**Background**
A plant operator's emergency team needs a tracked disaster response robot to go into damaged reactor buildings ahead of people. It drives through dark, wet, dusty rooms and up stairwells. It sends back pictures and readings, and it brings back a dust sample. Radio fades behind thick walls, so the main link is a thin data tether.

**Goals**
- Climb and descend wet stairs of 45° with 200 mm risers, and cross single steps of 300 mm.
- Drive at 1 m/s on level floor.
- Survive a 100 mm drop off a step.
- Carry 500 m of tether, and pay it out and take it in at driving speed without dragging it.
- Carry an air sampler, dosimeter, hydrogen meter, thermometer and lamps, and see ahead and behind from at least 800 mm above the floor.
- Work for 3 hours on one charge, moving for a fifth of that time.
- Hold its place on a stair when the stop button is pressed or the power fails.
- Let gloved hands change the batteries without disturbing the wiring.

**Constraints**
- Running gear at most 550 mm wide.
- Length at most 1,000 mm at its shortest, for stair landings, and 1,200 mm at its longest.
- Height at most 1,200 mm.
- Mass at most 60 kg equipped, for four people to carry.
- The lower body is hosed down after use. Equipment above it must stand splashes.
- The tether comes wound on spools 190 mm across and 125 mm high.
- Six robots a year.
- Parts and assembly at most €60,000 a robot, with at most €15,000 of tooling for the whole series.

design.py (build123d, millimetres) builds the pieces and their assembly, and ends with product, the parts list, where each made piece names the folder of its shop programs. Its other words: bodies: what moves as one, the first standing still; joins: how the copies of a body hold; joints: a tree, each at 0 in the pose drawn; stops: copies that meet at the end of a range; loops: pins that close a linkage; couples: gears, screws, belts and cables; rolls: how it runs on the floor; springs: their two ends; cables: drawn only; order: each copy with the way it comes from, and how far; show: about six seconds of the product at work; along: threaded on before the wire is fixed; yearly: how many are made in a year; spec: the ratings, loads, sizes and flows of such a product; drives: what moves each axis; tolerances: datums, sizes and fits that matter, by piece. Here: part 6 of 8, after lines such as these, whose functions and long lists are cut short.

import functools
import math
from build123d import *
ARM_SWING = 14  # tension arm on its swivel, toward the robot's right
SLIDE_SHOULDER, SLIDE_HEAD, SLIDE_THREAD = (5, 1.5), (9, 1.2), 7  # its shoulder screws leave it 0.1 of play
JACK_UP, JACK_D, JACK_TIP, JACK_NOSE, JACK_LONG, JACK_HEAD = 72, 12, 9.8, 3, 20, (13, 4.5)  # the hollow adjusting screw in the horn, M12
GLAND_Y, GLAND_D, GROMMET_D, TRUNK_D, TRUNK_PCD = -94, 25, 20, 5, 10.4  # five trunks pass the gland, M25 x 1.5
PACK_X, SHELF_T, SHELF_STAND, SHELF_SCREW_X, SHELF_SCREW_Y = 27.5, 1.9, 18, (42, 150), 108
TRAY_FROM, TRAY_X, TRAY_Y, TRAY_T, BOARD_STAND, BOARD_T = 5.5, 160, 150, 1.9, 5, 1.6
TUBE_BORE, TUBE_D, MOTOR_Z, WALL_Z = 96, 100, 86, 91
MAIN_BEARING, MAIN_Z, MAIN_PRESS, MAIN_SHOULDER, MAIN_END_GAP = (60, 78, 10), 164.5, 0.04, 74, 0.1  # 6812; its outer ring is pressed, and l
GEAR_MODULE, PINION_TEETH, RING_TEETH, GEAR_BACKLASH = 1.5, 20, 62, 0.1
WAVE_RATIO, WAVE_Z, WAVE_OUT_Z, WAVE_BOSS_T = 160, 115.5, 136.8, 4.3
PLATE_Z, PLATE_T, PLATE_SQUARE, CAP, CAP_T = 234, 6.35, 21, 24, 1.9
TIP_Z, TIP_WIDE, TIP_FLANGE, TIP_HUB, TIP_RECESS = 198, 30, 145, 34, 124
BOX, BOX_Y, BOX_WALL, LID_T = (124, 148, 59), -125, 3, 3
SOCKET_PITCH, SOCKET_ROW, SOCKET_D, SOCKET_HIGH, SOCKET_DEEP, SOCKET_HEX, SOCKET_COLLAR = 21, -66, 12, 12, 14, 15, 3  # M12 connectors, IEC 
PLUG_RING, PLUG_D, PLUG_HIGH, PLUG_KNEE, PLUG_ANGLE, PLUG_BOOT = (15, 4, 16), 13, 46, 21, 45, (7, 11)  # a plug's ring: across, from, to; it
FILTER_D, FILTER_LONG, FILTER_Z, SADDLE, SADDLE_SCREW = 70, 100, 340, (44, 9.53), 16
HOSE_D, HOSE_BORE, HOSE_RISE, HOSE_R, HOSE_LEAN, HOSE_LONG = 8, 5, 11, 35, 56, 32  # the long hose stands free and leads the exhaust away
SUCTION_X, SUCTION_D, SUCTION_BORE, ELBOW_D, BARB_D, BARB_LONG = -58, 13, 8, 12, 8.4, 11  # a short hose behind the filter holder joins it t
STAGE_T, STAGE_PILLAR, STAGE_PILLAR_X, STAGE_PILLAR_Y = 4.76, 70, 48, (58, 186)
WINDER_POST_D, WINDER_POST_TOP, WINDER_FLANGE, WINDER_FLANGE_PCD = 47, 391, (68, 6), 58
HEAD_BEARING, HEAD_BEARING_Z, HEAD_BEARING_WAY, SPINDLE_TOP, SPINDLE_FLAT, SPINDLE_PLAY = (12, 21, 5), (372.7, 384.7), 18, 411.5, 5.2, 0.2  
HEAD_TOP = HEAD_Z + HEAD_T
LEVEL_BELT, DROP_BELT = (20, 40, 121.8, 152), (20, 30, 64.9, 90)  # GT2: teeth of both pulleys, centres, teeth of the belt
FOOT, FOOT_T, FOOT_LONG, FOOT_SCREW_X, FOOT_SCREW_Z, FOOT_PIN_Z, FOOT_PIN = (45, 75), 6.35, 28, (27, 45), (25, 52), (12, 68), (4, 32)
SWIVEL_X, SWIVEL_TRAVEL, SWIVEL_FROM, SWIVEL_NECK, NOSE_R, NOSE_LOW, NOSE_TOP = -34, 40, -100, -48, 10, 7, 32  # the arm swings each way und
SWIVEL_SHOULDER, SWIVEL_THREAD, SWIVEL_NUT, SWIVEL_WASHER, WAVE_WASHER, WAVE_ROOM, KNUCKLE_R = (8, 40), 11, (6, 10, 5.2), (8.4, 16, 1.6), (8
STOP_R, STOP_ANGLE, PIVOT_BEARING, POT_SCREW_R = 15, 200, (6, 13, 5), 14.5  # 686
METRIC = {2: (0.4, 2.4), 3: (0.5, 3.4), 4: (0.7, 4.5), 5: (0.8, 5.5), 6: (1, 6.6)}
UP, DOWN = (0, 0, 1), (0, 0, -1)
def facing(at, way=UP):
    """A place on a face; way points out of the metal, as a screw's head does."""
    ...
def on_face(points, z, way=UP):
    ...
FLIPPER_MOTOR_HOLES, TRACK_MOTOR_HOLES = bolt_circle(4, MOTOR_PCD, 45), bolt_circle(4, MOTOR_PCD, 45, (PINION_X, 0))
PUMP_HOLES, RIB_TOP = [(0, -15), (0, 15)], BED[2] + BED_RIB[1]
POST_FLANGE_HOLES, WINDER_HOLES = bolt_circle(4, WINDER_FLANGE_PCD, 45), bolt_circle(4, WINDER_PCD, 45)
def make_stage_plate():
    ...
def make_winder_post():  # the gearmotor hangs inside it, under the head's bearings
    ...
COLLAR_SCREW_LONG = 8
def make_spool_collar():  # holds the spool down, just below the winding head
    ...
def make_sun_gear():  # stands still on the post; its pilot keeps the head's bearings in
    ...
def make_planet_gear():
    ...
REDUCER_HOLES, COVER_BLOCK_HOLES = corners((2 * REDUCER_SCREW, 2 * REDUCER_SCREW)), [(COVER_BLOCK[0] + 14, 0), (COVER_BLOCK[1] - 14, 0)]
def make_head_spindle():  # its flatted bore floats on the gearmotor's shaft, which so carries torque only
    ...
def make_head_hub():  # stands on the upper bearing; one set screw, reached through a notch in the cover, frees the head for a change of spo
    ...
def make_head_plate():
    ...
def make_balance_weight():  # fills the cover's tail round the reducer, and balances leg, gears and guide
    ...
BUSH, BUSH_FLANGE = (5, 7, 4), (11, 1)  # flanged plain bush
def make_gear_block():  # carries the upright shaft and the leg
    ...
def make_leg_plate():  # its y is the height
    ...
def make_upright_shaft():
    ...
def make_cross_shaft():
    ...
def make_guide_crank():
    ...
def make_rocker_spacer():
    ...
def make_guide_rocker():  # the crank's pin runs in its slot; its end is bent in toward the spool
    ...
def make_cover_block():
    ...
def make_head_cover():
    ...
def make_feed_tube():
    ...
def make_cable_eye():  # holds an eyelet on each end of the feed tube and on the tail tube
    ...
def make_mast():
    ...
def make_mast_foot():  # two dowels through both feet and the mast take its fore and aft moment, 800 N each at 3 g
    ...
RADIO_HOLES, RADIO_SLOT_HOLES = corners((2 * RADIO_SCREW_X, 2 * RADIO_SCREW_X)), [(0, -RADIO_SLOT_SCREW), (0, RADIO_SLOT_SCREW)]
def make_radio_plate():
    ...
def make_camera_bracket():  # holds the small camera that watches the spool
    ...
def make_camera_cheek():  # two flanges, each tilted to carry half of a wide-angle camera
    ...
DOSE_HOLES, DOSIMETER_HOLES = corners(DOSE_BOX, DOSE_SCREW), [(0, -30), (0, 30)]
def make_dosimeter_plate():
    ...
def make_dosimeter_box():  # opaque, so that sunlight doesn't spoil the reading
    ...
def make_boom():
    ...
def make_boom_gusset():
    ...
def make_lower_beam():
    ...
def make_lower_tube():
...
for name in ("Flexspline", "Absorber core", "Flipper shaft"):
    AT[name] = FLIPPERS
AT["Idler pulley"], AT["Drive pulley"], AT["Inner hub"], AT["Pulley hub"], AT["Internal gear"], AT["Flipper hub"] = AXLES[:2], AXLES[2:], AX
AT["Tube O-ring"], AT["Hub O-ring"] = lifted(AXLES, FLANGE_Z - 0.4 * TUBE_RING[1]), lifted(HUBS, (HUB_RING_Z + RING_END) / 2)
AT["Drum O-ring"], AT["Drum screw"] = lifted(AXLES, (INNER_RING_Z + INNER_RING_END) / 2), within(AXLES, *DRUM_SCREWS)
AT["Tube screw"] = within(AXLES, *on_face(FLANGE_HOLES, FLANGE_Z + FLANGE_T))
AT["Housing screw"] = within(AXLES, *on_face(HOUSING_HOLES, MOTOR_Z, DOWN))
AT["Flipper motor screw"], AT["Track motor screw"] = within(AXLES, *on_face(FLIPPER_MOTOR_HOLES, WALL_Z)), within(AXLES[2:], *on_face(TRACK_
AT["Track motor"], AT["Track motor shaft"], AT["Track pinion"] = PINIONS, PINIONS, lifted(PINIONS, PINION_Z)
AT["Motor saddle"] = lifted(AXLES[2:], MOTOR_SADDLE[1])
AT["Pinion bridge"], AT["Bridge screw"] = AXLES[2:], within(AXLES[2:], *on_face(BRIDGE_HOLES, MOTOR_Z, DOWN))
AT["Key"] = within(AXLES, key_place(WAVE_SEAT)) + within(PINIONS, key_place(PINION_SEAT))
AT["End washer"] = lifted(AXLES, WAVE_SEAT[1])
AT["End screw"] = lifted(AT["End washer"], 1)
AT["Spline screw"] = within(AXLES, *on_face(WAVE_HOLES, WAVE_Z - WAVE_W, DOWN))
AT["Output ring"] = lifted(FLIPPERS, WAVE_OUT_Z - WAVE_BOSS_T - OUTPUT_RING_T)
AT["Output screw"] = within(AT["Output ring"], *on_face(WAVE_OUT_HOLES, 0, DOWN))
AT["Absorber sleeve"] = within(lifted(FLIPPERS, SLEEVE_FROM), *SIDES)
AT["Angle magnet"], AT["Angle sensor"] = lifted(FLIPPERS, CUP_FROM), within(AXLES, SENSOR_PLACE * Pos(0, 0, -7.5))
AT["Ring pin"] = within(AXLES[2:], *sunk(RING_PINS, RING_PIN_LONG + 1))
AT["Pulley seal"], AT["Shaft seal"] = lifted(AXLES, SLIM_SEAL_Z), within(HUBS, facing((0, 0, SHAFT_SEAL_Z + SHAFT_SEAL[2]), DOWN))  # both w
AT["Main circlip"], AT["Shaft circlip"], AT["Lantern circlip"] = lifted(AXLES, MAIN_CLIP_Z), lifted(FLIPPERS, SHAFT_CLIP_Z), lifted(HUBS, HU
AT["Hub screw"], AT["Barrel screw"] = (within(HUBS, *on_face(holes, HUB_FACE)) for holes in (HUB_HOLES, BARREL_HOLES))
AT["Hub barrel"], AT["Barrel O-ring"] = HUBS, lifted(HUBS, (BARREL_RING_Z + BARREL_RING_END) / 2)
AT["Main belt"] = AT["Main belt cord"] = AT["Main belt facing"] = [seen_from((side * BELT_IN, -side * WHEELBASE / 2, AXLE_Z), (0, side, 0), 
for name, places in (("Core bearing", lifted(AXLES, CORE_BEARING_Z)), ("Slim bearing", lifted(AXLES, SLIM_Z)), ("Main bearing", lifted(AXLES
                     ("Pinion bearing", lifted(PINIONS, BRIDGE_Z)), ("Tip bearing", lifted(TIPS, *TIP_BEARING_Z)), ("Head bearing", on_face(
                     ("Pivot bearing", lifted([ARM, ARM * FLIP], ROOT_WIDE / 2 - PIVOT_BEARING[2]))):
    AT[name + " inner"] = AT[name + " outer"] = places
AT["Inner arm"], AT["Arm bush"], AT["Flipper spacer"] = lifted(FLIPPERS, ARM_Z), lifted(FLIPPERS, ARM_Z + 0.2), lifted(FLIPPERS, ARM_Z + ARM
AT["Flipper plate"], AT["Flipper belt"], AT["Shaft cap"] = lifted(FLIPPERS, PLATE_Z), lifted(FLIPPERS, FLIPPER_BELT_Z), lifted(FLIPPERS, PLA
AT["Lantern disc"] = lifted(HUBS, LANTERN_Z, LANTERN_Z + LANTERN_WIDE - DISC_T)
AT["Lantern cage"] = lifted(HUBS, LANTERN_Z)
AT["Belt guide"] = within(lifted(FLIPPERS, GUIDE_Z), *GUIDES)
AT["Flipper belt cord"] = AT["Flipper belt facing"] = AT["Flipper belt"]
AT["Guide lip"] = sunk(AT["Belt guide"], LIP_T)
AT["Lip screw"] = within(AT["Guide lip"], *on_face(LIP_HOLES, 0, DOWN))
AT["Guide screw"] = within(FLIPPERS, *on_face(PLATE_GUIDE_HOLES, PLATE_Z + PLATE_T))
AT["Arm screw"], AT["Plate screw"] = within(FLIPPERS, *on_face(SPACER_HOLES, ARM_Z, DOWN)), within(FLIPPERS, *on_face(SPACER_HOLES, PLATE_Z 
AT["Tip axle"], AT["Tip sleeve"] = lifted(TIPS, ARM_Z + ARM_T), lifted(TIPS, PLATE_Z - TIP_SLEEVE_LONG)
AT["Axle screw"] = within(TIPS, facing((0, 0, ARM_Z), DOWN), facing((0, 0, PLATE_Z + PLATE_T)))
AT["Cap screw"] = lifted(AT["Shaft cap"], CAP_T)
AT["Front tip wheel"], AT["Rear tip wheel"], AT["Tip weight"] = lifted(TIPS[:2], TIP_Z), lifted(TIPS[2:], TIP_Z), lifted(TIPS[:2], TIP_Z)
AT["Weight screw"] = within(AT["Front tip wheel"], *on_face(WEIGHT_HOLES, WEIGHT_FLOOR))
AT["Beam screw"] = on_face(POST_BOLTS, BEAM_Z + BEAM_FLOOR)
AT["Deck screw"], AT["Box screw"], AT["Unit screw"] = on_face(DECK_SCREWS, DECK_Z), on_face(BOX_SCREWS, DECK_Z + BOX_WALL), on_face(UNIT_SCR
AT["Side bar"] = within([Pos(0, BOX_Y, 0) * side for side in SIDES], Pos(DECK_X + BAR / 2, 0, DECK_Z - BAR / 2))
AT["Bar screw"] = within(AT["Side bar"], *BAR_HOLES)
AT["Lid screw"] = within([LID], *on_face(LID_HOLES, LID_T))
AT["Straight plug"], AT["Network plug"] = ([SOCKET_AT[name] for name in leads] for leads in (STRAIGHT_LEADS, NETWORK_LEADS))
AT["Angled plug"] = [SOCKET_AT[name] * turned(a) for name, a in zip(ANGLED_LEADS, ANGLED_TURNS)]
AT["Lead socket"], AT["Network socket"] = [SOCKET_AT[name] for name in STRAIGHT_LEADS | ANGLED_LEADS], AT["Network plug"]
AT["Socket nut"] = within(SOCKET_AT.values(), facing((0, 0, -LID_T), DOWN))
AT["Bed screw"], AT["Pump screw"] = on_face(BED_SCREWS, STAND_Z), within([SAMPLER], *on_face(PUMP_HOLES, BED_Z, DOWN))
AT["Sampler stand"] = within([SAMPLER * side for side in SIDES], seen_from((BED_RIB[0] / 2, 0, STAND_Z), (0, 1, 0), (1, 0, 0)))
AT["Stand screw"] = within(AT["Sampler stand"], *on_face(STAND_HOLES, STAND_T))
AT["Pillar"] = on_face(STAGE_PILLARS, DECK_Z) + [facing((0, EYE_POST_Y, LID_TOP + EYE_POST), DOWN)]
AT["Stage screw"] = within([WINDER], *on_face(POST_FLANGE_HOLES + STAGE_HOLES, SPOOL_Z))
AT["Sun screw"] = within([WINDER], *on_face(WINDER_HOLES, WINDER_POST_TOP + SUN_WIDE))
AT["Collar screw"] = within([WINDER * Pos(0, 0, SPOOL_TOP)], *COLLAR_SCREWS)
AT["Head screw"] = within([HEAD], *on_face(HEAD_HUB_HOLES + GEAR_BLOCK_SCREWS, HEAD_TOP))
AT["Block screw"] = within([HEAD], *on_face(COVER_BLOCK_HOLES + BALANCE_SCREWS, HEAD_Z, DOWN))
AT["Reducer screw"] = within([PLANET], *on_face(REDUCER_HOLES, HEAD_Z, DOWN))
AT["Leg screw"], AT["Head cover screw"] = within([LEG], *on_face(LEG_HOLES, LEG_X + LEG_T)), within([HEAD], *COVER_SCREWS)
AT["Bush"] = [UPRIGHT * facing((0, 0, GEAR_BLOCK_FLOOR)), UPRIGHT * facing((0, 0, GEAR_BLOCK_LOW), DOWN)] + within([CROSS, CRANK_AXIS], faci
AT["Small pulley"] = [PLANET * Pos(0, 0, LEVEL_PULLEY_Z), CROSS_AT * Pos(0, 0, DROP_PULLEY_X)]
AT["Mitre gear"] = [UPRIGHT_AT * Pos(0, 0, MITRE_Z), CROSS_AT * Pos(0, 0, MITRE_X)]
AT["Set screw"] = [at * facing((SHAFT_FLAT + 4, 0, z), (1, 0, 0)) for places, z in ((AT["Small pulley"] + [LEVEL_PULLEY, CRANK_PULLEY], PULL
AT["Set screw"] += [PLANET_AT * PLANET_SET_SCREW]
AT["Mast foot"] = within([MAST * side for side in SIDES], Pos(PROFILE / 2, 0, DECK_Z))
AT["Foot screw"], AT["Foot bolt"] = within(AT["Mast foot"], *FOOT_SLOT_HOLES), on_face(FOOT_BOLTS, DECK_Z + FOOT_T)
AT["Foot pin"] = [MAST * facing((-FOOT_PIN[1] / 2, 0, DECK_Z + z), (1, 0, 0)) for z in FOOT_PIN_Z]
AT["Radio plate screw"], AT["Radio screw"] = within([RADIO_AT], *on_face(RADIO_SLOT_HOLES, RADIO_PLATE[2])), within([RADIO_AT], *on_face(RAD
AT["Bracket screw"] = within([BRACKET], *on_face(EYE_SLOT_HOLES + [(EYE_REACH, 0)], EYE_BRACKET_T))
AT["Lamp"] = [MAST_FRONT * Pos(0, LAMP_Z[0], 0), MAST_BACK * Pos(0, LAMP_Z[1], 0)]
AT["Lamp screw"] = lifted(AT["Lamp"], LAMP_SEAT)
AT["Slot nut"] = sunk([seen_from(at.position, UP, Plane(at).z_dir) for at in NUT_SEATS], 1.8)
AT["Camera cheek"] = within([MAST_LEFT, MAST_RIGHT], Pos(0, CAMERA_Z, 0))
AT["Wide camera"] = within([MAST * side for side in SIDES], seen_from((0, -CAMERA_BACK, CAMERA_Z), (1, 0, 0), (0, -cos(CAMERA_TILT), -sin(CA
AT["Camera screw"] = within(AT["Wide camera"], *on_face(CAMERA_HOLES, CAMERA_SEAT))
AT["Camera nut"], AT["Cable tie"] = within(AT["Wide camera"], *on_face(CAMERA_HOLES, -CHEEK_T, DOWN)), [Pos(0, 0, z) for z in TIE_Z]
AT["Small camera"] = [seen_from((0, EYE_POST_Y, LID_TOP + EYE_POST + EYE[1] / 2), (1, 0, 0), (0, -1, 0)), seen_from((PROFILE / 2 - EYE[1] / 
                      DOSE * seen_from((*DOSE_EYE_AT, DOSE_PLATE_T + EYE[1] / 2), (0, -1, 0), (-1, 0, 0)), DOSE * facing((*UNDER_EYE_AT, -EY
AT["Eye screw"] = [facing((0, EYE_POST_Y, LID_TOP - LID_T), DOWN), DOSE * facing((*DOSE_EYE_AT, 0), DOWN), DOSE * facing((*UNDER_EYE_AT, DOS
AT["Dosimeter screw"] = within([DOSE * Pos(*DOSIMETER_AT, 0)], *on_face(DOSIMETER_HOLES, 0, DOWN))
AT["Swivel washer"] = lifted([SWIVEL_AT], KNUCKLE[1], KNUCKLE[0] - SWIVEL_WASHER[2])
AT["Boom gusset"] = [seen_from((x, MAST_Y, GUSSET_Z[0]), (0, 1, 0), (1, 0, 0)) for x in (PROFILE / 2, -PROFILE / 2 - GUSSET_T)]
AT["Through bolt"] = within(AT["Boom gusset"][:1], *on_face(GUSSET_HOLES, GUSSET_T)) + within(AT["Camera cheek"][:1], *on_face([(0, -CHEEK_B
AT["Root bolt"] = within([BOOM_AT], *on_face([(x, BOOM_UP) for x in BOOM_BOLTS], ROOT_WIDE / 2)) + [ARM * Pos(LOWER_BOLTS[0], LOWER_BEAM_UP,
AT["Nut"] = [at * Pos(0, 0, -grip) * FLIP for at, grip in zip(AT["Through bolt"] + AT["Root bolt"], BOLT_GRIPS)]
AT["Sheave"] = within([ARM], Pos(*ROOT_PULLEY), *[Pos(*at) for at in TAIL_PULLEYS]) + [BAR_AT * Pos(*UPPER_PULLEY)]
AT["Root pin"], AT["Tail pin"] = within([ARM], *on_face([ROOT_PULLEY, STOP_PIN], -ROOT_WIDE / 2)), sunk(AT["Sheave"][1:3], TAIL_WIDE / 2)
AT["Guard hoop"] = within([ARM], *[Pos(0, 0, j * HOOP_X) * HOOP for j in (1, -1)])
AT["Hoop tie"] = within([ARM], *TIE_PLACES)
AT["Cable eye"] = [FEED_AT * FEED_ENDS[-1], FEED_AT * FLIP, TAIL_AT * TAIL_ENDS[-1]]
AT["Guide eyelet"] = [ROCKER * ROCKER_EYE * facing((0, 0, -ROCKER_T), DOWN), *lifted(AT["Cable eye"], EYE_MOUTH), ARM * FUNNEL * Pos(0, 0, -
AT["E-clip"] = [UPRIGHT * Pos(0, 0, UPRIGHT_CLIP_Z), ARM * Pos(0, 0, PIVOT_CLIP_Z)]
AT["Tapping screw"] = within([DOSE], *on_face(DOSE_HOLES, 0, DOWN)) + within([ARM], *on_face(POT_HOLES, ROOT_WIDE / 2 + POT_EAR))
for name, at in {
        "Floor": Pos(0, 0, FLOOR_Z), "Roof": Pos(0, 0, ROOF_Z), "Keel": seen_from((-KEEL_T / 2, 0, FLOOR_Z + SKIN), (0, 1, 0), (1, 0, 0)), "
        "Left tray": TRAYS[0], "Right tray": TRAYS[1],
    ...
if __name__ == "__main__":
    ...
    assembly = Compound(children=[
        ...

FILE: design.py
        *[at * make_cap_screw(6, 16) for at in AT["Beam screw"]],  # Beam screw
        *[at * make_button_screw(4, 20) for at in AT["Deck screw"]],  # Deck screw
        *[at * make_button_screw(4, 20) for at in AT["Box screw"]],  # Box screw
        *[at * make_button_screw(4, 16) for at in AT["Unit screw"]],  # Unit screw

        *[at * make_button_screw(4, 25) for at in AT["Bar screw"]],  # Bar screw
        *[at * make_button_screw(3, 8) for at in AT["Lid screw"]],  # Lid screw
        *[at * make_cap_screw(4, 30) for at in AT["Bed screw"]],  # Bed screw
        *[at * make_countersunk_screw(4, 18) for at in AT["Pump screw"]],  # Pump screw
        *[at * make_button_screw(3, 12) for at in AT["Stand screw"]],  # Stand screw
        AT["Filter screw"][0] * make_button_screw(5, 16),  # Filter screw-1
        AT["Stage plate"][0] * make_stage_plate(),  # Stage plate-1
        AT["Winder post"][0] * make_winder_post(),  # Winder post-1
        AT["Spool collar"][0] * make_spool_collar(),  # Spool collar-1
        AT["Head hub"][0] * make_head_hub(),  # Head hub-1
        AT["Head spindle"][0] * make_head_spindle(),  # Head spindle-1
        AT["Balance weight"][0] * make_balance_weight(),  # Balance weight-1
        AT["Head plate"][0] * make_head_plate(),  # Head plate-1
        AT["Gear block"][0] * make_gear_block(),  # Gear block-1
        AT["Leg plate"][0] * make_leg_plate(),  # Leg plate-1
        AT["Guide rocker"][0] * make_guide_rocker(),  # Guide rocker-1
        AT["Feed tube"][0] * make_feed_tube(),  # Feed tube-1
        AT["Sun gear"][0] * make_sun_gear(),  # Sun gear-1
        AT["Planet gear"][0] * make_planet_gear(),  # Planet gear-1
        AT["Upright shaft"][0] * make_upright_shaft(),  # Upright shaft-1
        AT["Cross shaft"][0] * make_cross_shaft(),  # Cross shaft-1
        AT["Guide crank"][0] * make_guide_crank(),  # Guide crank-1
        AT["Rocker spacer"][0] * make_rocker_spacer(),  # Rocker spacer-1
        AT["Cover block"][0] * make_cover_block(),  # Cover block-1
        *[at * make_cable_eye() for at in AT["Cable eye"]],  # Cable eye
        AT["Head cover"][0] * make_head_cover(),  # Head cover-1
        *[at * make_pillar(4, STAGE_PILLAR) for at in AT["Pillar"]],  # Pillar
        AT["Winder motor"][0] * make_winder_motor(),  # Winder motor-1
        AT["Winder motor shaft"][0] * make_winder_motor_shaft(),  # Winder motor shaft-1
        AT["Spool"][0] * make_spool(),  # Spool-1
        AT["Tether coil"][0] * make_tether_coil(),  # Tether coil-1
        AT["Small reducer"][0] * make_small_reducer(),  # Small reducer-1
        AT["Reducer input"][0] * make_dowel(3, HEAD_TOP + 8.4 - WINDER_POST_TOP),  # Reducer input-1
        AT["Reducer output"][0] * make_reducer_output(),  # Reducer output-1
        *[at * make_timing_pulley(LEVEL_BELT[0]) for at in AT["Small pulley"]],  # Small pulley
        AT["Level pulley"][0] * make_timing_pulley(LEVEL_BELT[1]),  # Level pulley-1
        AT["Crank pulley"][0] * make_timing_pulley(DROP_BELT[1]),  # Crank pulley-1
        AT["Level belt"][0] * make_timing_belt(LEVEL_BELT),  # Level belt-1
        AT["Drop belt"][0] * make_timing_belt(DROP_BELT),  # Drop belt-1
        *[at * make_mitre_gear() for at in AT["Mitre gear"]],  # Mitre gear
        *[at * make_flanged_bush() for at in AT["Bush"]],  # Bush
        *[at * make_e_clip() for at in AT["E-clip"]],  # E-clip
        AT["Rocker screw"][0] * make_shoulder_screw(),  # Rocker screw-1
        *[at * make_guide_eyelet() for at in AT["Guide eyelet"]],  # Guide eyelet
        *[at * make_inner_ring(HEAD_BEARING) for at in AT["Head bearing inner"]],  # Head bearing inner
        *[at * make_outer_ring(HEAD_BEARING) for at in AT["Head bearing outer"]],  # Head bearing outer
        AT["Feed clip"][0] * make_feed_clip(),  # Feed clip-1
        AT["Clip screw"][0] * make_tapping_screw(),  # Clip screw-1
        AT["Spool pin"][0] * make_dowel(6, 12),  # Spool pin-1
        AT["Crank pin"][0] * make_dowel(3, 8),  # Crank pin-1
        *[at * make_countersunk_screw(4, 10) for at in AT["Stage screw"]],  # Stage screw
        *[at * make_countersunk_screw(3, 35) for at in AT["Sun screw"]],  # Sun screw
        *[at * make_cap_screw(3, 8) for at in AT["Head screw"]],  # Head screw
        *[at * make_cap_screw(3, 10) for at in AT["Block screw"]],  # Block screw
        *[at * make_cap_screw(2, 6) for at in AT["Reducer screw"]],  # Reducer screw
        *[at * make_button_screw(3, 16) for at in AT["Leg screw"]],  # Leg screw
        *[at * make_button_screw(3, 8) for at in AT["Head cover screw"]],  # Head cover screw
        *[at * make_set_screw(3, 4) for at in AT["Set screw"]],  # Set screw
        AT["Head set screw"][0] * make_set_screw(4, 12),  # Head set screw-1
        *[at * make_set_screw(4, COLLAR_SCREW_LONG) for at in AT["Collar screw"]],  # Collar screw
        AT["Mast"][0] * make_mast(),  # Mast-1
        *[at * make_mast_foot() for at in AT["Mast foot"]],  # Mast foot
        AT["Radio plate"][0] * make_radio_plate(),  # Radio plate-1
        AT["Dosimeter plate"][0] * make_dosimeter_plate(),  # Dosimeter plate-1
        AT["Camera bracket"][0] * make_camera_bracket(),  # Camera bracket-1
        *[at * make_camera_cheek() for at in AT["Camera cheek"]],  # Camera cheek
        AT["Dosimeter box"][0] * make_dosimeter_box(),  # Dosimeter box-1
        *[at * make_slot_nut() for at in AT["Slot nut"]],  # Slot nut
        AT["Radio"][0] * make_radio(),  # Radio-1
        *[at * make_wide_camera() for at in AT["Wide camera"]],  # Wide camera
        *[at * make_small_camera() for at in AT["Small camera"]],  # Small camera
        *[at * make_lamp() for at in AT["Lamp"]],  # Lamp
        AT["Dosimeter"][0] * make_dosimeter(),  # Dosimeter-1
        AT["Dial lamp"][0] * make_dial_lamp(),  # Dial lamp-1
        AT["Box plug"][0] * make_box_plug(),  # Box plug-1
        AT["Box button"][0] * make_box_button(),  # Box button-1
        *[at * make_cap_screw(4, 12) for at in AT["Foot screw"]],  # Foot screw
        *[at * make_cap_screw(6, 14) for at in AT["Foot bolt"]],  # Foot bolt
        *[at * make_dowel(*FOOT_PIN) for at in AT["Foot pin"]],  # Foot pin
        *[at * make_countersunk_screw(4, 10) for at in AT["Radio plate screw"]],  # Radio plate screw
        *[at * make_button_screw(3, 10) for at in AT["Radio screw"]],  # Radio screw
        *[at * make_button_screw(4, 8) for at in AT["Bracket screw"]],  # Bracket screw
        *[at * make_button_screw(4, 16) for at in AT["Lamp screw"]],  # Lamp screw
        *[at * make_cap_screw(4, 20) for at in AT["Camera screw"]],  # Camera screw
        *[at * make_button_screw(4, 8) for at in AT["Eye screw"]],  # Eye screw
        *[at * make_button_screw(3, 8) for at in AT["Dosimeter screw"]],  # Dosimeter screw
        AT["Mast screw"][0] * make_button_screw(5, 12),  # Mast screw-1
        *[at * make_button_screw(4, 30) for at in AT["Through bolt"]],  # Through bolt
        *[at * make_button_screw(4, 35) for at in AT["Root bolt"]],  # Root bolt
        *[at * make_nut(4, 7, 3.2) for at in AT["Nut"]],  # Nut
        *[at * make_nut(4, 7, 3.2) for at in AT["Camera nut"]],  # Camera nut
        *[at * make_cable_tie() for at in AT["Cable tie"]],  # Cable tie
        *[at * make_tapping_screw() for at in AT["Tapping screw"]],  # Tapping screw
        AT["Boom"][0] * make_boom(),  # Boom-1
        AT["Lower beam"][0] * make_lower_beam(),  # Lower beam-1
        AT["Tail tube"][0] * make_tail_tube(),  # Tail tube-1
        AT["Lower tube"][0] * make_lower_tube(),  # Lower tube-1
        AT["Upper tube"][0] * make_upper_tube(),  # Upper tube-1
        *[at * make_guard_hoop() for at in AT["Guard hoop"]],  # Guard hoop
        *[at * make_boom_gusset() for at in AT["Boom gusset"]],  # Boom gusset
        AT["Swivel block"][0] * make_swivel_block(),  # Swivel block-1
        AT["Swivel screw"][0] * make_swivel_screw(),  # Swivel screw-1
        AT["Swivel nut"][0] * make_nut(*SWIVEL_NUT),  # Swivel nut-1
        *[at * make_ring(*SWIVEL_WASHER) for at in AT["Swivel washer"]],  # Swivel washer
        AT["Wave washer"][0] * make_ring(*WAVE_WASHER),  # Wave washer-1
        AT["Root block"][0] * make_root_block(),  # Root block-1
        AT["Tail block"][0] * make_tail_block(),  # Tail block-1
        AT["Tension lever"][0] * make_tension_lever(),  # Tension lever-1
        AT["Tip fork"][0] * make_tip_fork(),  # Tip fork-1
        *[at * make_hoop_tie() for at in AT["Hoop tie"]],  # Hoop tie
        AT["Tail star"][0] * make_tail_star(),  # Tail star-1
        *[at * make_sheave() for at in AT["Sheave"]],  # Sheave
        AT["Pivot shaft"][0] * make_pivot_shaft(),  # Pivot shaft-1
        AT["Tension spring"][0] * make_tension_spring(),  # Tension spring-1
        *[at * make_inner_ring(PIVOT_BEARING) for at in AT["Pivot bearing inner"]],  # Pivot bearing inner
        *[at * make_outer_ring(PIVOT_BEARING) for at in AT["Pivot bearing outer"]],  # Pivot bearing outer
        AT["Potentiometer"][0] * make_potentiometer(),  # Potentiometer-1
        AT["Potentiometer rotor"][0] * make_potentiometer_rotor(),  # Potentiometer rotor-1
        *[at * make_dowel(4, 30) for at in AT["Root pin"]],  # Root pin
        *[at * make_dowel(4, 26) for at in AT["Tail pin"]],  # Tail pin
        AT["Fork pin"][0] * make_dowel(4, 16),  # Fork pin-1
    ])

# ======== The product
ALLOY, SHEET, EXTRUSION, STEEL, ACETAL, NYLON = "aluminium 6061-T6", "aluminium 5052-H32", "aluminium 6063-T6", "steel C45", "acetal (POM)", "PA12"
BARE, BLACK, RED, WHITE, RUBBER = "aluminium", "#18191b anodised", "#8f1d2c anodised", "#e9ebea plastic", "black rubber"
TRACK_MOTOR = "four-pole brushless gear motor, 30 x 90, 30 V 240 W, 0.225 N m in free air up to 10000 rpm, 17000 rpm unloaded, with two-stage planetary head 32 x 38 of 28 to 1, Hall sensors, encoder, winding thermistor and spring brake"
FLIPPER_MOTOR = "brushless gear motor, 30 x 42, 24 V 45 W, 0.064 N m, with planetary head 30 x 24 of 6.6 to 1, Hall sensors and spring brake"
WINDER_MOTOR, TETHER_SPOOL = "brushless gear motor with planetary head and Hall sensors, 36 mm, 24 V 30 W, 0.6 N m at 400 rpm", "spool 190 x 125, wound with 500 m of twisted-pair tether"
STRAIN_WAVE, SMALL_REDUCER = "strain wave reducer, cup set of size 20, ratio 160, keyed hub, 40 N m rated, 92 peak", "strain wave reducer unit, size 5, 100 to 1, two shafts"
GLAND, DECK_BOX, POTENTIOMETER = "brass cable gland with sealing ring, M25 x 1.5, insert 5 x 5, IP68", "polycarbonate enclosure 124 x 148 x 59, with brass inserts", "hollow-shaft potentiometer, 10 k, 5 V"


def made(name, material, finish):
    return {"folder": name.lower().replace(" ", "_"), "material": material, "finish": finish}


def bought(name, material, finish, grams, threads=None):
    return {"bought": name, "material": material, "finish": finish, "grams": grams} | ({"threads": threads} if threads else {})


def xyz(vector):
    return [round(v, 4) + 0 for v in Vector(vector)]


def spot(at, x=0, y=0, z=0):
    return xyz((at * Pos(x, y, z)).position)


def heading(at, way=UP):
    return xyz((at * Pos(way)).position - at.position)


def thread(male, size, at, long, pitch=None):
    return {"male": male, "d": size, "pitch": pitch or METRIC[size][0], "from": spot(at), "to": spot(at, z=-long)}


def tapped(size, places, long=UNIT_THREAD):
    return [thread(False, size, at, long) for at in places]


def pillar(size, long, grams):
    return bought(f"male-female hexagon standoff M{size} x {long} + {PILLAR_STUD}, brass", "brass", "nickel", grams, [thread(True, size, facing((0, 0, 0)), PILLAR_STUD)] + tapped(size, [facing((0, 0, long))], PILLAR_THREAD))


def panel_socket(kind):
    return bought(f"M12 panel socket with leads, {kind}, IP67", "brass", "nickel", 13,
                  [thread(True, SOCKET_D, facing((0, 0, 0)), SOCKET_THREAD, 1), thread(True, SOCKET_D, facing((0, 0, SOCKET_HIGH)), SOCKET_HIGH - SOCKET_COLLAR, 1)])


def lead_plug(kind, finish):
    return bought(f"moulded M12 cable plug, {kind}, IP67", "TPU", finish, 10, [thread(False, SOCKET_D, facing((0, 0, SOCKET_HIGH)), SOCKET_HIGH - PLUG_RING[1], 1)])


def circlip(size, grams):
    return bought("shaft circlip DIN 471 " + size, "spring steel", "blackened steel", grams) | {"flexible": True}


def timing_pulley(teeth, grams):
    hub = gt2_hub(teeth) / 2
    return bought(f"timing pulley GT2, {teeth} teeth, bore 5", "aluminium", "aluminium", grams, tapped(3, [facing((hub, 0, PULLEY_SET_SCREW), (1, 0, 0))], hub - BUSH[0] / 2))


def timing_belt(teeth, grams):
    return bought(f"timing belt GT2, {teeth} teeth, 6 wide", "rubber", "black rubber", grams) | {"flexible": True}


# Screws in metal are set with medium thread locker, those of the side covers and trays excepted.
PIECES = {
    # Hull
    "Floor": made("Floor", SHEET, BLACK),
    "Roof": made("Roof", SHEET, BLACK),
    "Side cover": made("Side cover", SHEET, BLACK),
    "Bulkhead": made("Bulkhead", ALLOY, BLACK),
    "Side frame": made("Side frame", ALLOY, BLACK),
    "Axle carrier": made("Axle carrier", ALLOY, BLACK),
    "Carrier eye": made("Carrier eye", "stainless steel 303", "stainless steel"),
    "Deck post": made("Deck post", ALLOY, BLACK),
    "Keel": made("Keel", ALLOY, BARE),
    "Keel cap": made("Keel cap", ALLOY, BARE),
    "Tray runner": made("Tray runner", ALLOY, BARE),
    "Battery shelf": made("Battery shelf", SHEET, BARE),
    "Left tray": made("Left tray", SHEET, BARE),
    "Right tray": made("Right tray", SHEET, BARE),
    "Cable ferrule": made("Cable ferrule", EXTRUSION, BARE),
    "Slide strip": made("Slide strip", ACETAL, "black plastic"),
    "Nose bumper": made("Nose bumper", NYLON, WHITE),
    "Pulley guard": made("Pulley guard", ACETAL, WHITE),
    "Cover gasket": made("Cover gasket", "foam", "dark grey foam"),
    "Cover tab": made("Cover tab", "PET", "clear"),
    "Cover pad": made("Cover pad", "foam", "dark grey foam"),
    "Tray pad": made("Tray pad", "foam", "dark grey foam"),
    "Driver board": made("Driver board", "FR4", "green plastic"),
    "Power board": made("Power board", "FR4", "green plastic"),
    "Adjusting screw": bought("hollow adjusting screw M12 x 20, bore 6.4, stainless", "stainless steel 303", "stainless steel", 13,
                              [thread(True, JACK_D, facing((0, 0, JACK_LONG - JACK_HEAD[1])), JACK_LONG - JACK_HEAD[1] - JACK_NOSE, 1.75)]),
    "Bonded seal": bought("bonded sealing washer M6, 6.2 x 11 x 1", "steel", "zinc steel", 0.45),
    "Carrier screw": {"bought": "ISO4762 M6x30"},
    "Carrier pin": bought("hardened dowel pin 8 m6 x 70, stainless, ISO 8734", "stainless steel 420", "stainless steel", 27),
    "Carrier eye screw": {"bought": "ISO4762 M6x14"},
    "Post screw": {"bought": "ISO4762 M6x20"},
    "Bumper screw": {"bought": "ISO10642 M3x10"},
    "Corner screw": {"bought": "ISO7380 M4x20"},
    "Guard screw": {"bought": "ISO7380 M4x22"},
    "Floor screw": {"bought": "ISO7380 M4x10"},
    "Roof screw": {"bought": "ISO7380 M4x8"},
    "Strip screw": {"bought": "ISO10642 M3x12"},
    "Slide screw": bought("low-head shoulder screw 5 x 1.5, M3 x 7, stainless", "stainless steel 303", "stainless steel", 1.1, [thread(True, 3, facing((0, 0, 0)), SLIDE_THREAD)]),
    "Strip nut": bought("self-clinching nut M3, blind, stainless", "stainless steel 303", "stainless steel", 0.8, tapped(3, [facing((0, 0, -NUT_SHANK), DOWN)], NUT_THREAD)),
    "Shelf screw": {"bought": "ISO4762 M3x8"},
    "Runner screw": {"bought": "ISO7380 M3x8"},
    "Tray screw": {"bought": "ISO7380 M3x8"},
    "Keel cap screw": {"bought": "ISO7380 M3x8"},
    "Board screw": {"bought": "ISO4762 M3x6"},
    "Box board screw": {"bought": "ISO4762 M3x6"},
    "Ear screw": {"bought": "ISO7380 M3x6"},
    "Cover screw": {"bought": "ISO7380 M4x8", "finish": "zinc steel"},
    "Cover top screw": {"bought": "ISO7380 M3x8", "finish": "zinc steel"},
    "Hinge screw": {"bought": "ISO7380 M3x6", "finish": "zinc steel"},
    "Shelf standoff": bought("self-clinching standoff M3 x 18, blind, stainless", "stainless steel 303", "stainless steel", 1.5, tapped(3, [facing((0, 0, SHELF_STAND))])),

    "Board standoff": {"bought": f"STANDOFF M3x{BOARD_STAND}"},
    "Cover hinge": bought("piano hinge 25 x 0.8, cut to 190, stainless", "stainless steel 304", "stainless steel", 40),
    "Hinge rivet": {"bought": "RIVET 3x2.7"},
    "Battery pack": bought("lithium-ion battery pack 14.8 V 5.7 Ah, 25 A and 50 A peak, with protection board, thermistor, 50 A fuse and blade socket", "ABS", "#23305a plastic", 740),
    "Pack dock": bought("floating blind-mate battery connector, 2 blades, 60 A, with flange", "PA6", "black plastic", 18),
    "Dock screw": {"bought": "ISO7380 M3x10"},
    "Pull tab": bought("self-adhesive battery pull tab with finger hole, PET, 30 wide", "PET", "clear", 1.5),
    "Computer": bought("single-board computer, 3.5 inch, 5 V 10 W", "FR4", "green plastic", 260),
    "Network hub": bought("8-port network switch board, 5 V 3 W", "FR4", "green plastic", 50),
    "Video server": bought("4-channel video server board, 12 V 4 W", "FR4", "green plastic", 55),
    "CAN converter": bought("USB to CAN converter, 5 V 0.5 W", "ABS", "black plastic", 25),
    "Terminal block": bought("double-deck terminal block, 24 ways, 300 V 15 A", "PA6", "grey plastic", 45),
    "Grommet": bought("push-in cable grommet for a 20 mm hole, bore 15.6, 6.5 long, EPDM", "rubber EPDM", "black rubber", 1.3),
    "Gland": bought(GLAND, "brass", "nickel", 55, [thread(True, GLAND_D, facing((0, 0, 0)), 7, 1.5)]),
    "Gland nut": bought("locknut M25 x 1.5, brass", "brass", "nickel", 9, [thread(False, GLAND_D, facing((0, 0, 3.5)), 3.5, 1.5)]),
    # Axle units
    "Axle tube": made("Axle tube", ALLOY, "dark grey anodised"),
    "Reducer housing": made("Reducer housing", ALLOY, BARE),
    "Pulley hub": made("Pulley hub", "aluminium 7075-T6", BLACK),
    "Hub barrel": made("Hub barrel", ALLOY, BARE),
    "Inner hub": made("Inner hub", ALLOY, BARE),
    "Idler pulley": made("Idler pulley", ACETAL, WHITE),
    "Drive pulley": made("Drive pulley", ACETAL, WHITE),
    "Output ring": made("Output ring", "stainless steel 304", "stainless steel"),
    "Absorber core": made("Absorber core", "alloy steel 42CrMo4", "bright steel"),
    "Flipper shaft": made("Flipper shaft", "stainless steel 420", "stainless steel"),
    "Flipper hub": made("Flipper hub", "stainless steel 420", "stainless steel"),
    "Track pinion": made("Track pinion", STEEL, "bright steel"),
    "Pinion bridge": made("Pinion bridge", ALLOY, BARE),
    "Motor saddle": made("Motor saddle", ALLOY, BARE),
    "Internal gear": made("Internal gear", STEEL, "bright steel"),
    "Absorber sleeve": made("Absorber sleeve", "TPU", "#d9b25a rubber"),
    "Main belt": made("Main belt", "rubber NR", RUBBER),
    "Main belt cord": bought("endless woven polyester belt carcass, dipped for rubber, 1460 x 163 x 0.6, 1 kN at 1%", "fabric", "#2a2622 fabric", 150),
    "Main belt facing": bought("endless nylon stretch fabric for belt teeth, dipped for rubber, 165 x 0.3", "fabric", "#232326 fabric", 90),
    "Flipper motor": bought(FLIPPER_MOTOR, "steel", "bright steel", 280, tapped(3, on_face(FLIPPER_MOTOR_HOLES, MOTOR_Z), MOTOR_THREAD)),
    "Flipper motor shaft": bought(FLIPPER_MOTOR, "steel", "bright steel", 30, tapped(3, [facing((0, 0, WAVE_SEAT[1] - 0.2))], MOTOR_THREAD)),
    "Track motor": bought(TRACK_MOTOR, "steel", "bright steel", 640, tapped(3, on_face(FLIPPER_MOTOR_HOLES, MOTOR_Z), MOTOR_THREAD)),
    "Track motor shaft": bought(TRACK_MOTOR, "steel", "bright steel", 23),
    "Circular spline": bought(STRAIN_WAVE, "cast iron", "grey steel", 130),
    "Flexspline": bought(STRAIN_WAVE, "alloy steel", "bright steel", 56),
    "Wave generator": bought(STRAIN_WAVE, "bearing steel", "bright steel", 84),
    "Key": bought("parallel key DIN6885 A 3 x 3 x 10, steel C45", "steel C45", "bright steel", 0.66),
    "End washer": bought("wide washer 3.2 x 12 x 1", "steel", "zinc steel", 0.8),
    "Angle magnet": bought("ring magnet 52 x 48 x 4, diametric", "neodymium", "nickel", 9.2),
    "Angle sensor": bought("off-axis magnetic angle sensor, potted, 5 V 15 mA", "PA6", "black plastic", 1),
    "Pulley seal": bought("rotary shaft seal 101.6 x 114.3 x 6.35, nbr", "rubber NBR", "black rubber", 16),
    "Shaft seal": bought("rotary shaft seal 20 x 32 x 5, nbr", "rubber NBR", "black rubber", 5),
    "Tube O-ring": {"bought": "ORING 100x1.5"},
    "Hub O-ring": {"bought": "ORING 75x2"},
    "Barrel O-ring": {"bought": "ORING 91x2"},
    "Drum O-ring": {"bought": "ORING 109x2"},
    "Main circlip": circlip("60 x 2, groove 57 x 2.15", 13),
    "Lantern circlip": circlip("40 x 1.75, groove 37.5 x 1.85", 6),
    "Shaft circlip": circlip("20 x 1.2, groove 19 x 1.3", 1.3),
    "Core bearing inner": bought("ball bearing 6807-2RS C3, 35 x 47 x 7", "bearing steel", "bright steel", 13),
    "Core bearing outer": bought("ball bearing 6807-2RS C3, 35 x 47 x 7", "bearing steel", "bright steel", 16),
    "Slim bearing inner": bought("thin section ball bearing, 101.6 x 114.3 x 6.35", "bearing steel", "bright steel", 38),
    "Slim bearing outer": bought("thin section ball bearing, 101.6 x 114.3 x 6.35", "bearing steel", "bright steel", 48),
    "Main bearing inner": bought("thin section ball bearing 6812-2RS C3, 60 x 78 x 10", "bearing steel", "bright steel", 43),
    "Main bearing outer": bought("thin section ball bearing 6812-2RS C3, 60 x 78 x 10", "bearing steel", "bright steel", 61),
    "Shaft bearing inner": {"bought": "BEARING 6804"},
    "Shaft bearing outer": {"bought": "BEARING 6804"},
    "Pinion bearing inner": bought("ball bearing 689-2Z, 9 x 17 x 5", "bearing steel", "bright steel", 1.7),
    "Pinion bearing outer": bought("ball bearing 689-2Z, 9 x 17 x 5", "bearing steel", "bright steel", 2.7),
    "Tube screw": {"bought": "ISO10642 M4x12"},
    "Drum screw": {"bought": "ISO10642 M3x6"},
    "Bridge screw": {"bought": "ISO4762 M4x12"},
    "Housing screw": {"bought": "ISO4762 M4x12"},
    "Flipper motor screw": {"bought": "ISO7380 M3x10"},
    "Track motor screw": {"bought": "ISO7380 M3x10"},
    "End screw": {"bought": "ISO7380 M3x6"},
    "Spline screw": {"bought": "ISO4762 M3x12"},
    "Output screw": {"bought": "ISO4762 M5x14"},
    "Hub screw": {"bought": "ISO10642 M4x16"},
    "Barrel screw": {"bought": "ISO10642 M4x10"},
    "Ring pin": {"bought": "ISO2338 3x10"},
    # Flippers
    "Flipper plate": made("Flipper plate", "aluminium 7075-T6", RED),
    "Inner arm": made("Inner arm", ALLOY, RED),
    "Lantern disc": made("Lantern disc", ALLOY, RED),
    "Flipper spacer": made("Flipper spacer", ALLOY, RED),
    "Shaft cap": made("Shaft cap", "stainless steel 304", "stainless steel"),
    "Tip axle": made("Tip axle", "stainless steel 303", "stainless steel"),
    "Tip sleeve": made("Tip sleeve", "stainless steel 303", "stainless steel"),
    "Front tip wheel": made("Front tip wheel", ACETAL, WHITE),
    "Rear tip wheel": made("Rear tip wheel", ACETAL, WHITE),
    "Belt guide": made("Belt guide", ACETAL, "grey plastic"),
    "Guide lip": made("Guide lip", SHEET, BARE),
    "Tip weight": made("Tip weight", "mild steel S235", "#b01e28 paint"),
    "Flipper belt": made("Flipper belt", "rubber NR", RUBBER),
    "Flipper belt cord": bought("endless woven aramid belt carcass, dipped for rubber, 910 x 23 x 0.6", "fabric", "#2a2622 fabric", 12.4),
    "Flipper belt facing": bought("endless nylon stretch fabric for belt teeth, dipped for rubber, 25 x 0.3", "fabric", "#232326 fabric", 9),
    "Arm bush": bought("wrapped composite bush 45 x 50 x 6", "steel", "grey steel", 17),
    "Tip bearing inner": {"bought": "BEARING 6801"},
    "Tip bearing outer": {"bought": "BEARING 6801"},
    "Lantern cage": made("Lantern cage", "aluminium 7075-T6", BARE),
    "Guide screw": {"bought": "ISO7380 M3x16", "finish": "zinc steel"},
    "Lip screw": {"bought": "ISO7380 M3x10"},
    "Arm screw": {"bought": "ISO10642 M4x12"},
    "Plate screw": {"bought": "ISO10642 M4x16", "finish": "zinc steel"},
    "Axle screw": {"bought": "ISO7380 M5x12", "finish": "zinc steel"},
    "Cap screw": {"bought": "ISO7380 M5x12", "finish": "zinc steel"},
    "Weight screw": {"bought": "ISO7380 M4x20", "finish": "zinc steel"},
    # Deck and sampler
    "Deck beam": made("Deck beam", EXTRUSION, BARE),
    "Side bar": made("Side bar", EXTRUSION, BARE),
    "Sampler rail": made("Sampler rail", EXTRUSION, BARE),
    "Deck plate": made("Deck plate", ALLOY, BARE),
    "Sampler bed": made("Sampler bed", ALLOY, BARE),
    "Filter saddle": made("Filter saddle", ALLOY, BARE),
    "Sampler stand": made("Sampler stand", "acrylic", "clear"),
    "Deck box": bought(DECK_BOX, "PC", "clear", 215, tapped(3, on_face(LID_HOLES, BOX[2]) + on_face(BOX_DRIVER_HOLES + BOX_BLOCK_HOLES, BOX_BOSS_Z), UNIT_THREAD)),
    "Deck box lid": bought("lid of the polycarbonate enclosure 124 x 148", "PC", "clear", 65),
    "Lid gasket": bought("sponge gasket of the polycarbonate enclosure 124 x 148", "foam", "dark grey foam", 0.3),
    "Lead socket": panel_socket("keyed for its lead, 60 V 4 A"),
    "Network socket": panel_socket("D-coded for Ethernet"),
    "Socket nut": bought("panel nut M12 x 1", "brass", "nickel", 2, [thread(False, SOCKET_D, facing((0, 0, 3)), 3, 1)]),
    "Straight plug": lead_plug("straight, 60 V 4 A", "#e2dcc0 plastic"),
    "Angled plug": lead_plug("45 degrees, 60 V 4 A", WHITE),
    "Network plug": lead_plug("straight, D-coded for Ethernet", "#28288c plastic"),
    "Floor entry": bought("membrane cable entry plate, IP65, 9 cables, for a 32 mm hole", "rubber EPDM", "grey rubber", 4),
    "Power feeder": bought("5-port network switch with power over Ethernet on 3 ports, 12 V in, 30 W", "ABS", "black plastic", 80),
    "Stop switch": bought("emergency stop switch, 16 mm, latching, 1 NC, 48 V 3 A", "PA6", "red plastic", 18, [thread(True, STOP_D, facing((0, 0, 0)), 10, 1)]),
    "Stop switch nut": bought("panel nut M16 x 1", "brass", "nickel", 3, [thread(False, STOP_D, facing((0, 0, 3)), 3, 1)]),
    "Main switch": bought("switch box with two sealed toggle switches, 48 V 3 A", "aluminium", "#d8c3a5 paint", 45, [thread(True, MAIN_D, facing((0, 0, 0)), MAIN_DEEP, 0.75)]),
    "Main switch nut": bought("panel nut M12 x 0.75", "brass", "nickel", 1.4, [thread(False, MAIN_D, facing((0, 0, 2)), 2, 0.75)]),
    "Gas meter": bought("hydrogen meter, with its own cell and a 0 to 5 V output", "ABS", "#e4dfc8 plastic", 320, tapped(4, on_face(unit_holes("gas"), 0, DOWN))),
    "Modem": bought("VDSL modem, 12 V 6 W", "ABS", "black plastic", 330, tapped(4, on_face(unit_holes("modem"), 0, DOWN))),
    "Thermometer": bought("air thermometer with display, USB, 5 V 0.5 W", "ABS", "black plastic", 380, tapped(4, on_face(unit_holes("thermometer"), 0, DOWN))),
    "Air pump": bought("air sampling pump, 24 V 6 W, 10 l/min", "ABS", "#454c52 plastic", 850, tapped(4, on_face(PUMP_HOLES, 0, DOWN))),
    "Filter holder": bought("open-face filter holder with its 47 mm filter and hose elbow", "aluminium", "polished aluminium", 330, tapped(5, [facing((0, -FILTER_D / 2, 0), (0, -1, 0))])),
    "Hose": bought("silicone hose 5 x 8", "silicone", "#e6e4d6 rubber", 3) | {"tube": HOSE_D},
    "Exhaust silencer": bought("porous polyethylene silencer, 13 x 38, with barb for a 5 mm hose", "HDPE", "#e6e4d6 plastic", 2.5),
    "Suction hose": bought("silicone hose 8 x 13, 42 long", "silicone", "#e6e4d6 rubber", 4) | {"tube": SUCTION_D},
    "Beam screw": {"bought": "ISO4762 M6x16"},
    "Deck screw": {"bought": "ISO7380 M4x20"},
    "Box screw": {"bought": "ISO7380 M4x20"},
    "Unit screw": {"bought": "ISO7380 M4x16"},
    "Bar screw": {"bought": "ISO7380 M4x25"},
    "Lid screw": {"bought": "ISO7380 M3x8"},
    "Bed screw": {"bought": "ISO4762 M4x30"},
    "Pump screw": {"bought": "ISO10642 M4x18"},
    "Stand screw": {"bought": "ISO7380 M3x12"},
    "Filter screw": {"bought": "ISO7380 M5x16"},
    # Winder
    "Stage plate": made("Stage plate", ALLOY, BARE),
    "Winder post": made("Winder post", ALLOY, BARE),
    "Spool collar": made("Spool collar", ALLOY, BARE),
    "Head hub": made("Head hub", ALLOY, BARE),
    "Head spindle": made("Head spindle", "stainless steel 303", "stainless steel"),
    "Balance weight": made("Balance weight", "brass C360", "brass"),
    "Head plate": made("Head plate", ALLOY, BARE),
    "Gear block": made("Gear block", ALLOY, BARE),
    "Leg plate": made("Leg plate", ALLOY, BARE),
    "Guide rocker": made("Guide rocker", SHEET, BARE),
    "Feed tube": made("Feed tube", "aluminium 6061-T4", BARE),
    "Sun gear": made("Sun gear", "stainless steel 303", "stainless steel"),
    "Planet gear": made("Planet gear", "stainless steel 303", "stainless steel"),
    "Upright shaft": made("Upright shaft", "stainless steel 303", "stainless steel"),
    "Cross shaft": made("Cross shaft", "stainless steel 303", "stainless steel"),
    "Guide crank": made("Guide crank", "stainless steel 303", "stainless steel"),
    "Rocker spacer": made("Rocker spacer", ACETAL, WHITE),
    "Cover block": made("Cover block", ACETAL, WHITE),
    "Cable eye": made("Cable eye", ALLOY, BLACK),
    "Head cover": made("Head cover", NYLON, WHITE),
    "Pillar": pillar(4, STAGE_PILLAR, 24),
    "Winder motor": bought(WINDER_MOTOR, "steel", "zinc steel", 367, tapped(3, on_face(WINDER_HOLES, 0), MOTOR_THREAD)),
    "Winder motor shaft": bought(WINDER_MOTOR, "steel", "bright steel", 11),
    "Spool": bought(TETHER_SPOOL, "ABS", "#26272b plastic", 330),
    "Tether coil": bought(TETHER_SPOOL, "copper", "#c08f80 plastic", 1700),
    "Small reducer": bought(SMALL_REDUCER, "aluminium", "aluminium", 25, tapped(2, on_face(REDUCER_HOLES, 0, DOWN), 5)),
    "Reducer input": bought(SMALL_REDUCER, "steel", "bright steel", 1.3),
    "Reducer output": bought(SMALL_REDUCER, "steel", "bright steel", 3.8),
    "Small pulley": timing_pulley(LEVEL_BELT[0], 6),
    "Level pulley": timing_pulley(LEVEL_BELT[1], 16),
    "Crank pulley": timing_pulley(DROP_BELT[1], 11),
    "Level belt": timing_belt(LEVEL_BELT[3], 2.5),
    "Drop belt": timing_belt(DROP_BELT[3], 1.5),
    "Mitre gear": bought("mitre gear, module 0.8, 20 teeth, bore 5", "brass", "brass", 8, tapped(3, [facing((MITRE_HUB / 2, 0, MITRE_SET_SCREW), (1, 0, 0))], 3.5)),
    "Bush": bought("flanged plain bush 5 x 7 x 4.5, polymer", "PA6", "#d8c690 plastic", 0.2),
    "E-clip": {"bought": "DIN6799 4"},
    "Rocker screw": bought("shoulder screw 4 x 8, M3, 12.9", "alloy steel", "blackened steel", 2, [thread(True, 3, facing((0, 0, -8)), 6)]),
    "Guide eyelet": bought("polished ceramic trumpet eyelet, throat 3, radius 4, shank 8", "ceramic", "#2c2c30 plastic", 2.7),
    "Head bearing inner": {"bought": "BEARING 6801"},
    "Head bearing outer": {"bought": "BEARING 6801"},
    "Feed clip": bought("P-clip for an 8 mm tube, 10 wide, stainless", "stainless steel 304", "stainless steel", 2),
    "Clip screw": {"bought": "TAPPING 2.9x9.5"},
    "Spool pin": {"bought": "ISO2338 6x12"},
    "Crank pin": {"bought": "ISO2338 3x8"},
    "Stage screw": {"bought": "ISO10642 M4x10"},
    "Sun screw": {"bought": "ISO10642 M3x35"},
    "Head screw": {"bought": "ISO4762 M3x8"},
    "Block screw": {"bought": "ISO4762 M3x10"},
    "Reducer screw": {"bought": "ISO4762 M2x6"},
    "Leg screw": {"bought": "ISO7380 M3x16"},
    "Head cover screw": {"bought": "ISO7380 M3x8"},
    "Set screw": {"bought": "ISO4026 M3x4"},
    "Head set screw": {"bought": "ISO4026 M4x12"},
    "Collar screw": {"bought": "ISO4026 M4x8"},
    # Mast
    "Mast": made("Mast", EXTRUSION, BARE),
    "Mast foot": made("Mast foot", EXTRUSION, BARE),
    "Radio plate": made("Radio plate", ALLOY, BARE),
    "Dosimeter plate": made("Dosimeter plate", ALLOY, BARE),
    "Camera bracket": made("Camera bracket", SHEET, BARE),
    "Camera cheek": made("Camera cheek", SHEET, BARE),
    "Dosimeter box": made("Dosimeter box", NYLON, "#1f2128 plastic"),
    "Slot nut": bought("T-slot nut for profile, slot 5, M4, steel", "mild steel", "zinc steel", 2.4, tapped(4, [facing((0, 0, 0.8))], 4.5)),
    "Radio": bought("2.4 GHz wireless LAN unit with aerial, 12 V 6 W over Ethernet", "ABS", "#b9bdc0 plastic", 220, tapped(3, on_face(RADIO_HOLES, 0, DOWN))),
    "Wide camera": bought("wide-angle network camera, 3 megapixels, 12 V 4 W over Ethernet", "ABS", "black plastic", 270),
    "Small camera": bought("small video camera, 12 V 1 W", "aluminium", "black paint", 28, tapped(4, EYE_THREADS, 7)),
    "Lamp": bought("LED lamp with heat sink and driver, 10 to 36 V, 7 W", "aluminium", "aluminium", 45),
    "Dosimeter": bought("dosimeter with display and its own cell", "ABS", "grey plastic", 90, tapped(3, on_face(DOSIMETER_HOLES, 0, DOWN))),
    "Dial lamp": bought("potted LED lamp, white, 12 V 0.2 W", "PC", "white plastic", 2.5),
    "Box plug": bought("panel socket with elbow plug, 8 mm, 4 pins, IP67", "brass", "nickel", 16),
    "Box button": bought("sealed push button with plunger, 8 mm, no contacts", "stainless steel 303", "stainless steel", 6),
    "Foot screw": {"bought": "ISO4762 M4x12"},
    "Foot bolt": {"bought": "ISO4762 M6x14"},
    "Foot pin": {"bought": "ISO2338 4x32"},
    "Radio plate screw": {"bought": "ISO10642 M4x10"},
    "Radio screw": {"bought": "ISO7380 M3x10"},
    "Bracket screw": {"bought": "ISO7380 M4x8"},
    "Lamp screw": {"bought": "ISO7380 M4x16"},
    "Camera screw": {"bought": "ISO4762 M4x20"},
    "Eye screw": {"bought": "ISO7380 M4x8"},
    "Dosimeter screw": {"bought": "ISO7380 M3x8"},
    "Mast screw": {"bought": "ISO7380 M5x12"},
    "Through bolt": {"bought": "ISO7380 M4x30"},
    "Root bolt": {"bought": "ISO7380 M4x35"},
    "Nut": {"bought": "ISO4032 M4"},
    "Camera nut": {"bought": "ISO4032 M4"},
    "Cable tie": bought("cable tie 3.6 x 140, nylon, 180 N", "PA6", "white plastic", 0.6) | {"flexible": True},
    "Tapping screw": {"bought": "TAPPING 2.9x9.5"},
    # Tension arm
    "Boom": made("Boom", EXTRUSION, BARE),
    "Lower beam": made("Lower beam", EXTRUSION, BARE),
    "Tail tube": bought("close-wound spring tube 8 x 6, cut to 130, stainless", "stainless steel 304", "grey steel", 18),
    "Lower tube": made("Lower tube", EXTRUSION, BLACK),
    "Upper tube": made("Upper tube", EXTRUSION, BLACK),
    "Guard hoop": made("Guard hoop", "aluminium 6061-T4", BLACK),
    "Boom gusset": made("Boom gusset", ALLOY, BARE),
    "Swivel block": made("Swivel block", NYLON, WHITE),
    "Swivel screw": bought("shoulder screw 8 x 40, M6, ISO 7379, stainless", "stainless steel 303", "stainless steel", 23, [thread(True, SWIVEL_NUT[0], facing((0, 0, -SWIVEL_SHOULDER[1])), SWIVEL_THREAD)]),
    "Swivel nut": {"bought": "ISO4032 M6"},
    "Swivel washer": {"bought": "ISO7089 M8"},
    "Wave washer": {"bought": "DIN137 M8"},
    "Root block": made("Root block", NYLON, WHITE),
    "Tail block": made("Tail block", NYLON, WHITE),
    "Tension lever": made("Tension lever", NYLON, WHITE),
    "Tip fork": made("Tip fork", NYLON, WHITE),
    "Hoop tie": made("Hoop tie", "acrylic", "clear"),
    "Tail star": made("Tail star", NYLON, WHITE),
    "Sheave": made("Sheave", ACETAL, "grey plastic"),
    "Pivot shaft": made("Pivot shaft", "stainless steel 303", "stainless steel"),
    "Tension spring": made("Tension spring", "stainless steel 304", "stainless steel"),
    "Pivot bearing inner": {"bought": "BEARING 686"},
    "Pivot bearing outer": {"bought": "BEARING 686"},
    "Potentiometer": bought(POTENTIOMETER, "PA6", "black plastic", 6),
    "Potentiometer rotor": bought(POTENTIOMETER, "PA6", "grey plastic", 1),
    "Root pin": {"bought": "ISO2338 4x30"},
    "Tail pin": {"bought": "ISO2338 4x26"},
    "Fork pin": {"bought": "ISO2338 4x16"},
}

def every(*names):
    return [f"{name}-{k + 1}" for name in names for k in range(len(AT[name]))]


def share(k, parts, *names):
    """The copies of each name that belong to the k-th of several like units."""
    return [copy for name in names for copy in every(name)[k * len(AT[name]) // parts:(k + 1) * len(AT[name]) // parts]]


def place(copy):
    name, number = copy.rsplit("-", 1)
    return AT[name][int(number) - 1]


def pairs(first, second, how):
    """Joins of each of the first copies with the one of the second that it belongs to."""
    return [[copy, second[k * len(second) // len(first)], how] for k, copy in enumerate(first)]


def hinge(name, on, at, axis=None, **more):
    return {"name": name, "type": "hinge", "on": on, "moves": name, "at": spot(at), "axis": axis or heading(at), **more}


# ---- What moves
# Front and rear flipper of a side can meet if both are folded to within 47 degrees of the track; the computer lets only one of them in there at a time.
BODIES, JOINTS, COUPLES, DRIVES = {"hull": ["Floor-1"]}, [], [], []
PULLEYS, TIP_WHEELS, ACROSS = every("Idler pulley", "Drive pulley"), every("Front tip wheel", "Rear tip wheel"), [1, 0, 0]
for k, (corner, (side, end)) in enumerate(CORNERS.items()):
    flipper, rotor, pulley, wheel = (f"{corner} {part}" for part in ("flipper", "rotor", "pulley", "tip wheel"))
    n = k + 1
    BODIES[flipper] = share(k, 4, "Flexspline", "Output ring", "Output screw", "Absorber core", "Core bearing inner", "Absorber sleeve", "Flipper shaft", "Angle magnet", "Shaft bearing inner", "Shaft circlip", "Flipper hub", "Flipper plate", "Shaft cap",
                            "Cap screw", "Inner arm", "Arm bush", "Flipper spacer", "Arm screw", "Plate screw", "Belt guide", "Guide screw", "Guide lip", "Lip screw", "Tip axle", "Tip sleeve", "Axle screw", "Tip bearing inner",
                            "Flipper belt", "Flipper belt cord", "Flipper belt facing")
    BODIES[rotor] = [f"{name}-{n}" for name in ("Flipper motor shaft", "Wave generator", "Key", "End washer", "End screw")]
    BODIES[pulley] = [PULLEYS[k]] + share(k, 4, "Inner hub", "Drum O-ring", "Drum screw", "Hub O-ring", "Pulley seal", "Slim bearing outer", "Main bearing outer", "Pulley hub", "Hub screw", "Shaft bearing outer", "Shaft seal",
                                          "Hub barrel", "Barrel O-ring", "Barrel screw", "Lantern disc", "Lantern cage", "Lantern circlip")
    BODIES[wheel] = [TIP_WHEELS[k]] + share(k, 4, "Tip bearing outer") + (share(k, 2, "Tip weight", "Weight screw") if end < 0 else [])
    JOINTS += [hinge(flipper, "hull", AXLES[k] * Pos(0, 0, PLATE_Z), [end, 0, 0]), hinge(rotor, "hull", AXLES[k] * Pos(0, 0, WAVE_Z), [end, 0, 0]),
               hinge(pulley, "hull", AXLES[k] * Pos(0, 0, MAIN_Z), ACROSS), hinge(wheel, flipper, TIPS[k] * Pos(0, 0, TIP_Z), ACROSS)]
    COUPLES += [{"follows": rotor, "drive": flipper, "ratio": -WAVE_RATIO, "between": [f"Wave generator-{n}", f"Flexspline-{n}"], "unit": True},
                *[{"follows": wheel, "drive": pulley, "between": [TIP_WHEELS[k], f"Lantern cage-{n}"], "belt": f"{layer}-{n}"} for layer in ("Flipper belt", "Flipper belt facing")]]
    DRIVES.append({"joint": flipper, "by": [f"Flipper motor-{n}", f"Flipper motor shaft-{n}"], "rated": 40, "peak": 92, "speed": 45, "brake": True})
for k, side in enumerate(("left", "right")):
    n = k + 1
    BODIES[f"rear {side} pulley"] += share(k, 2, "Internal gear", "Ring pin")
    BODIES[f"{side} pinion"] = share(k, 2, "Track motor shaft", "Track pinion", "Pinion bearing inner") + [f"Key-{n + 4}"]
    JOINTS.append(hinge(f"{side} pinion", "hull", AT["Track pinion"][k], ACROSS))
    COUPLES += [{"follows": f"{side} pinion", "drive": f"rear {side} pulley", "ratio": RING_TEETH / PINION_TEETH, "between": [f"Track pinion-{n}", f"Internal gear-{n}"]},
                *[{"follows": f"front {side} pulley", "drive": f"rear {side} pulley", "between": [f"Idler pulley-{n}", f"Drive pulley-{n}"], "belt": f"{layer}-{n}"} for layer in ("Main belt", "Main belt facing")]]
    DRIVES.append({"joint": f"rear {side} pulley", "by": [f"Track motor-{n}", f"Track motor shaft-{n}"], "rated": 15.5, "peak": 22, "speed": 1080, "brake": True})

SWIVEL_RANGE = [j * SWIVEL_TRAVEL - ARM_SWING for j in (-1, 1)]
SHEAVES = ("root sheave", "first tail sheave", "second tail sheave", "tip sheave")
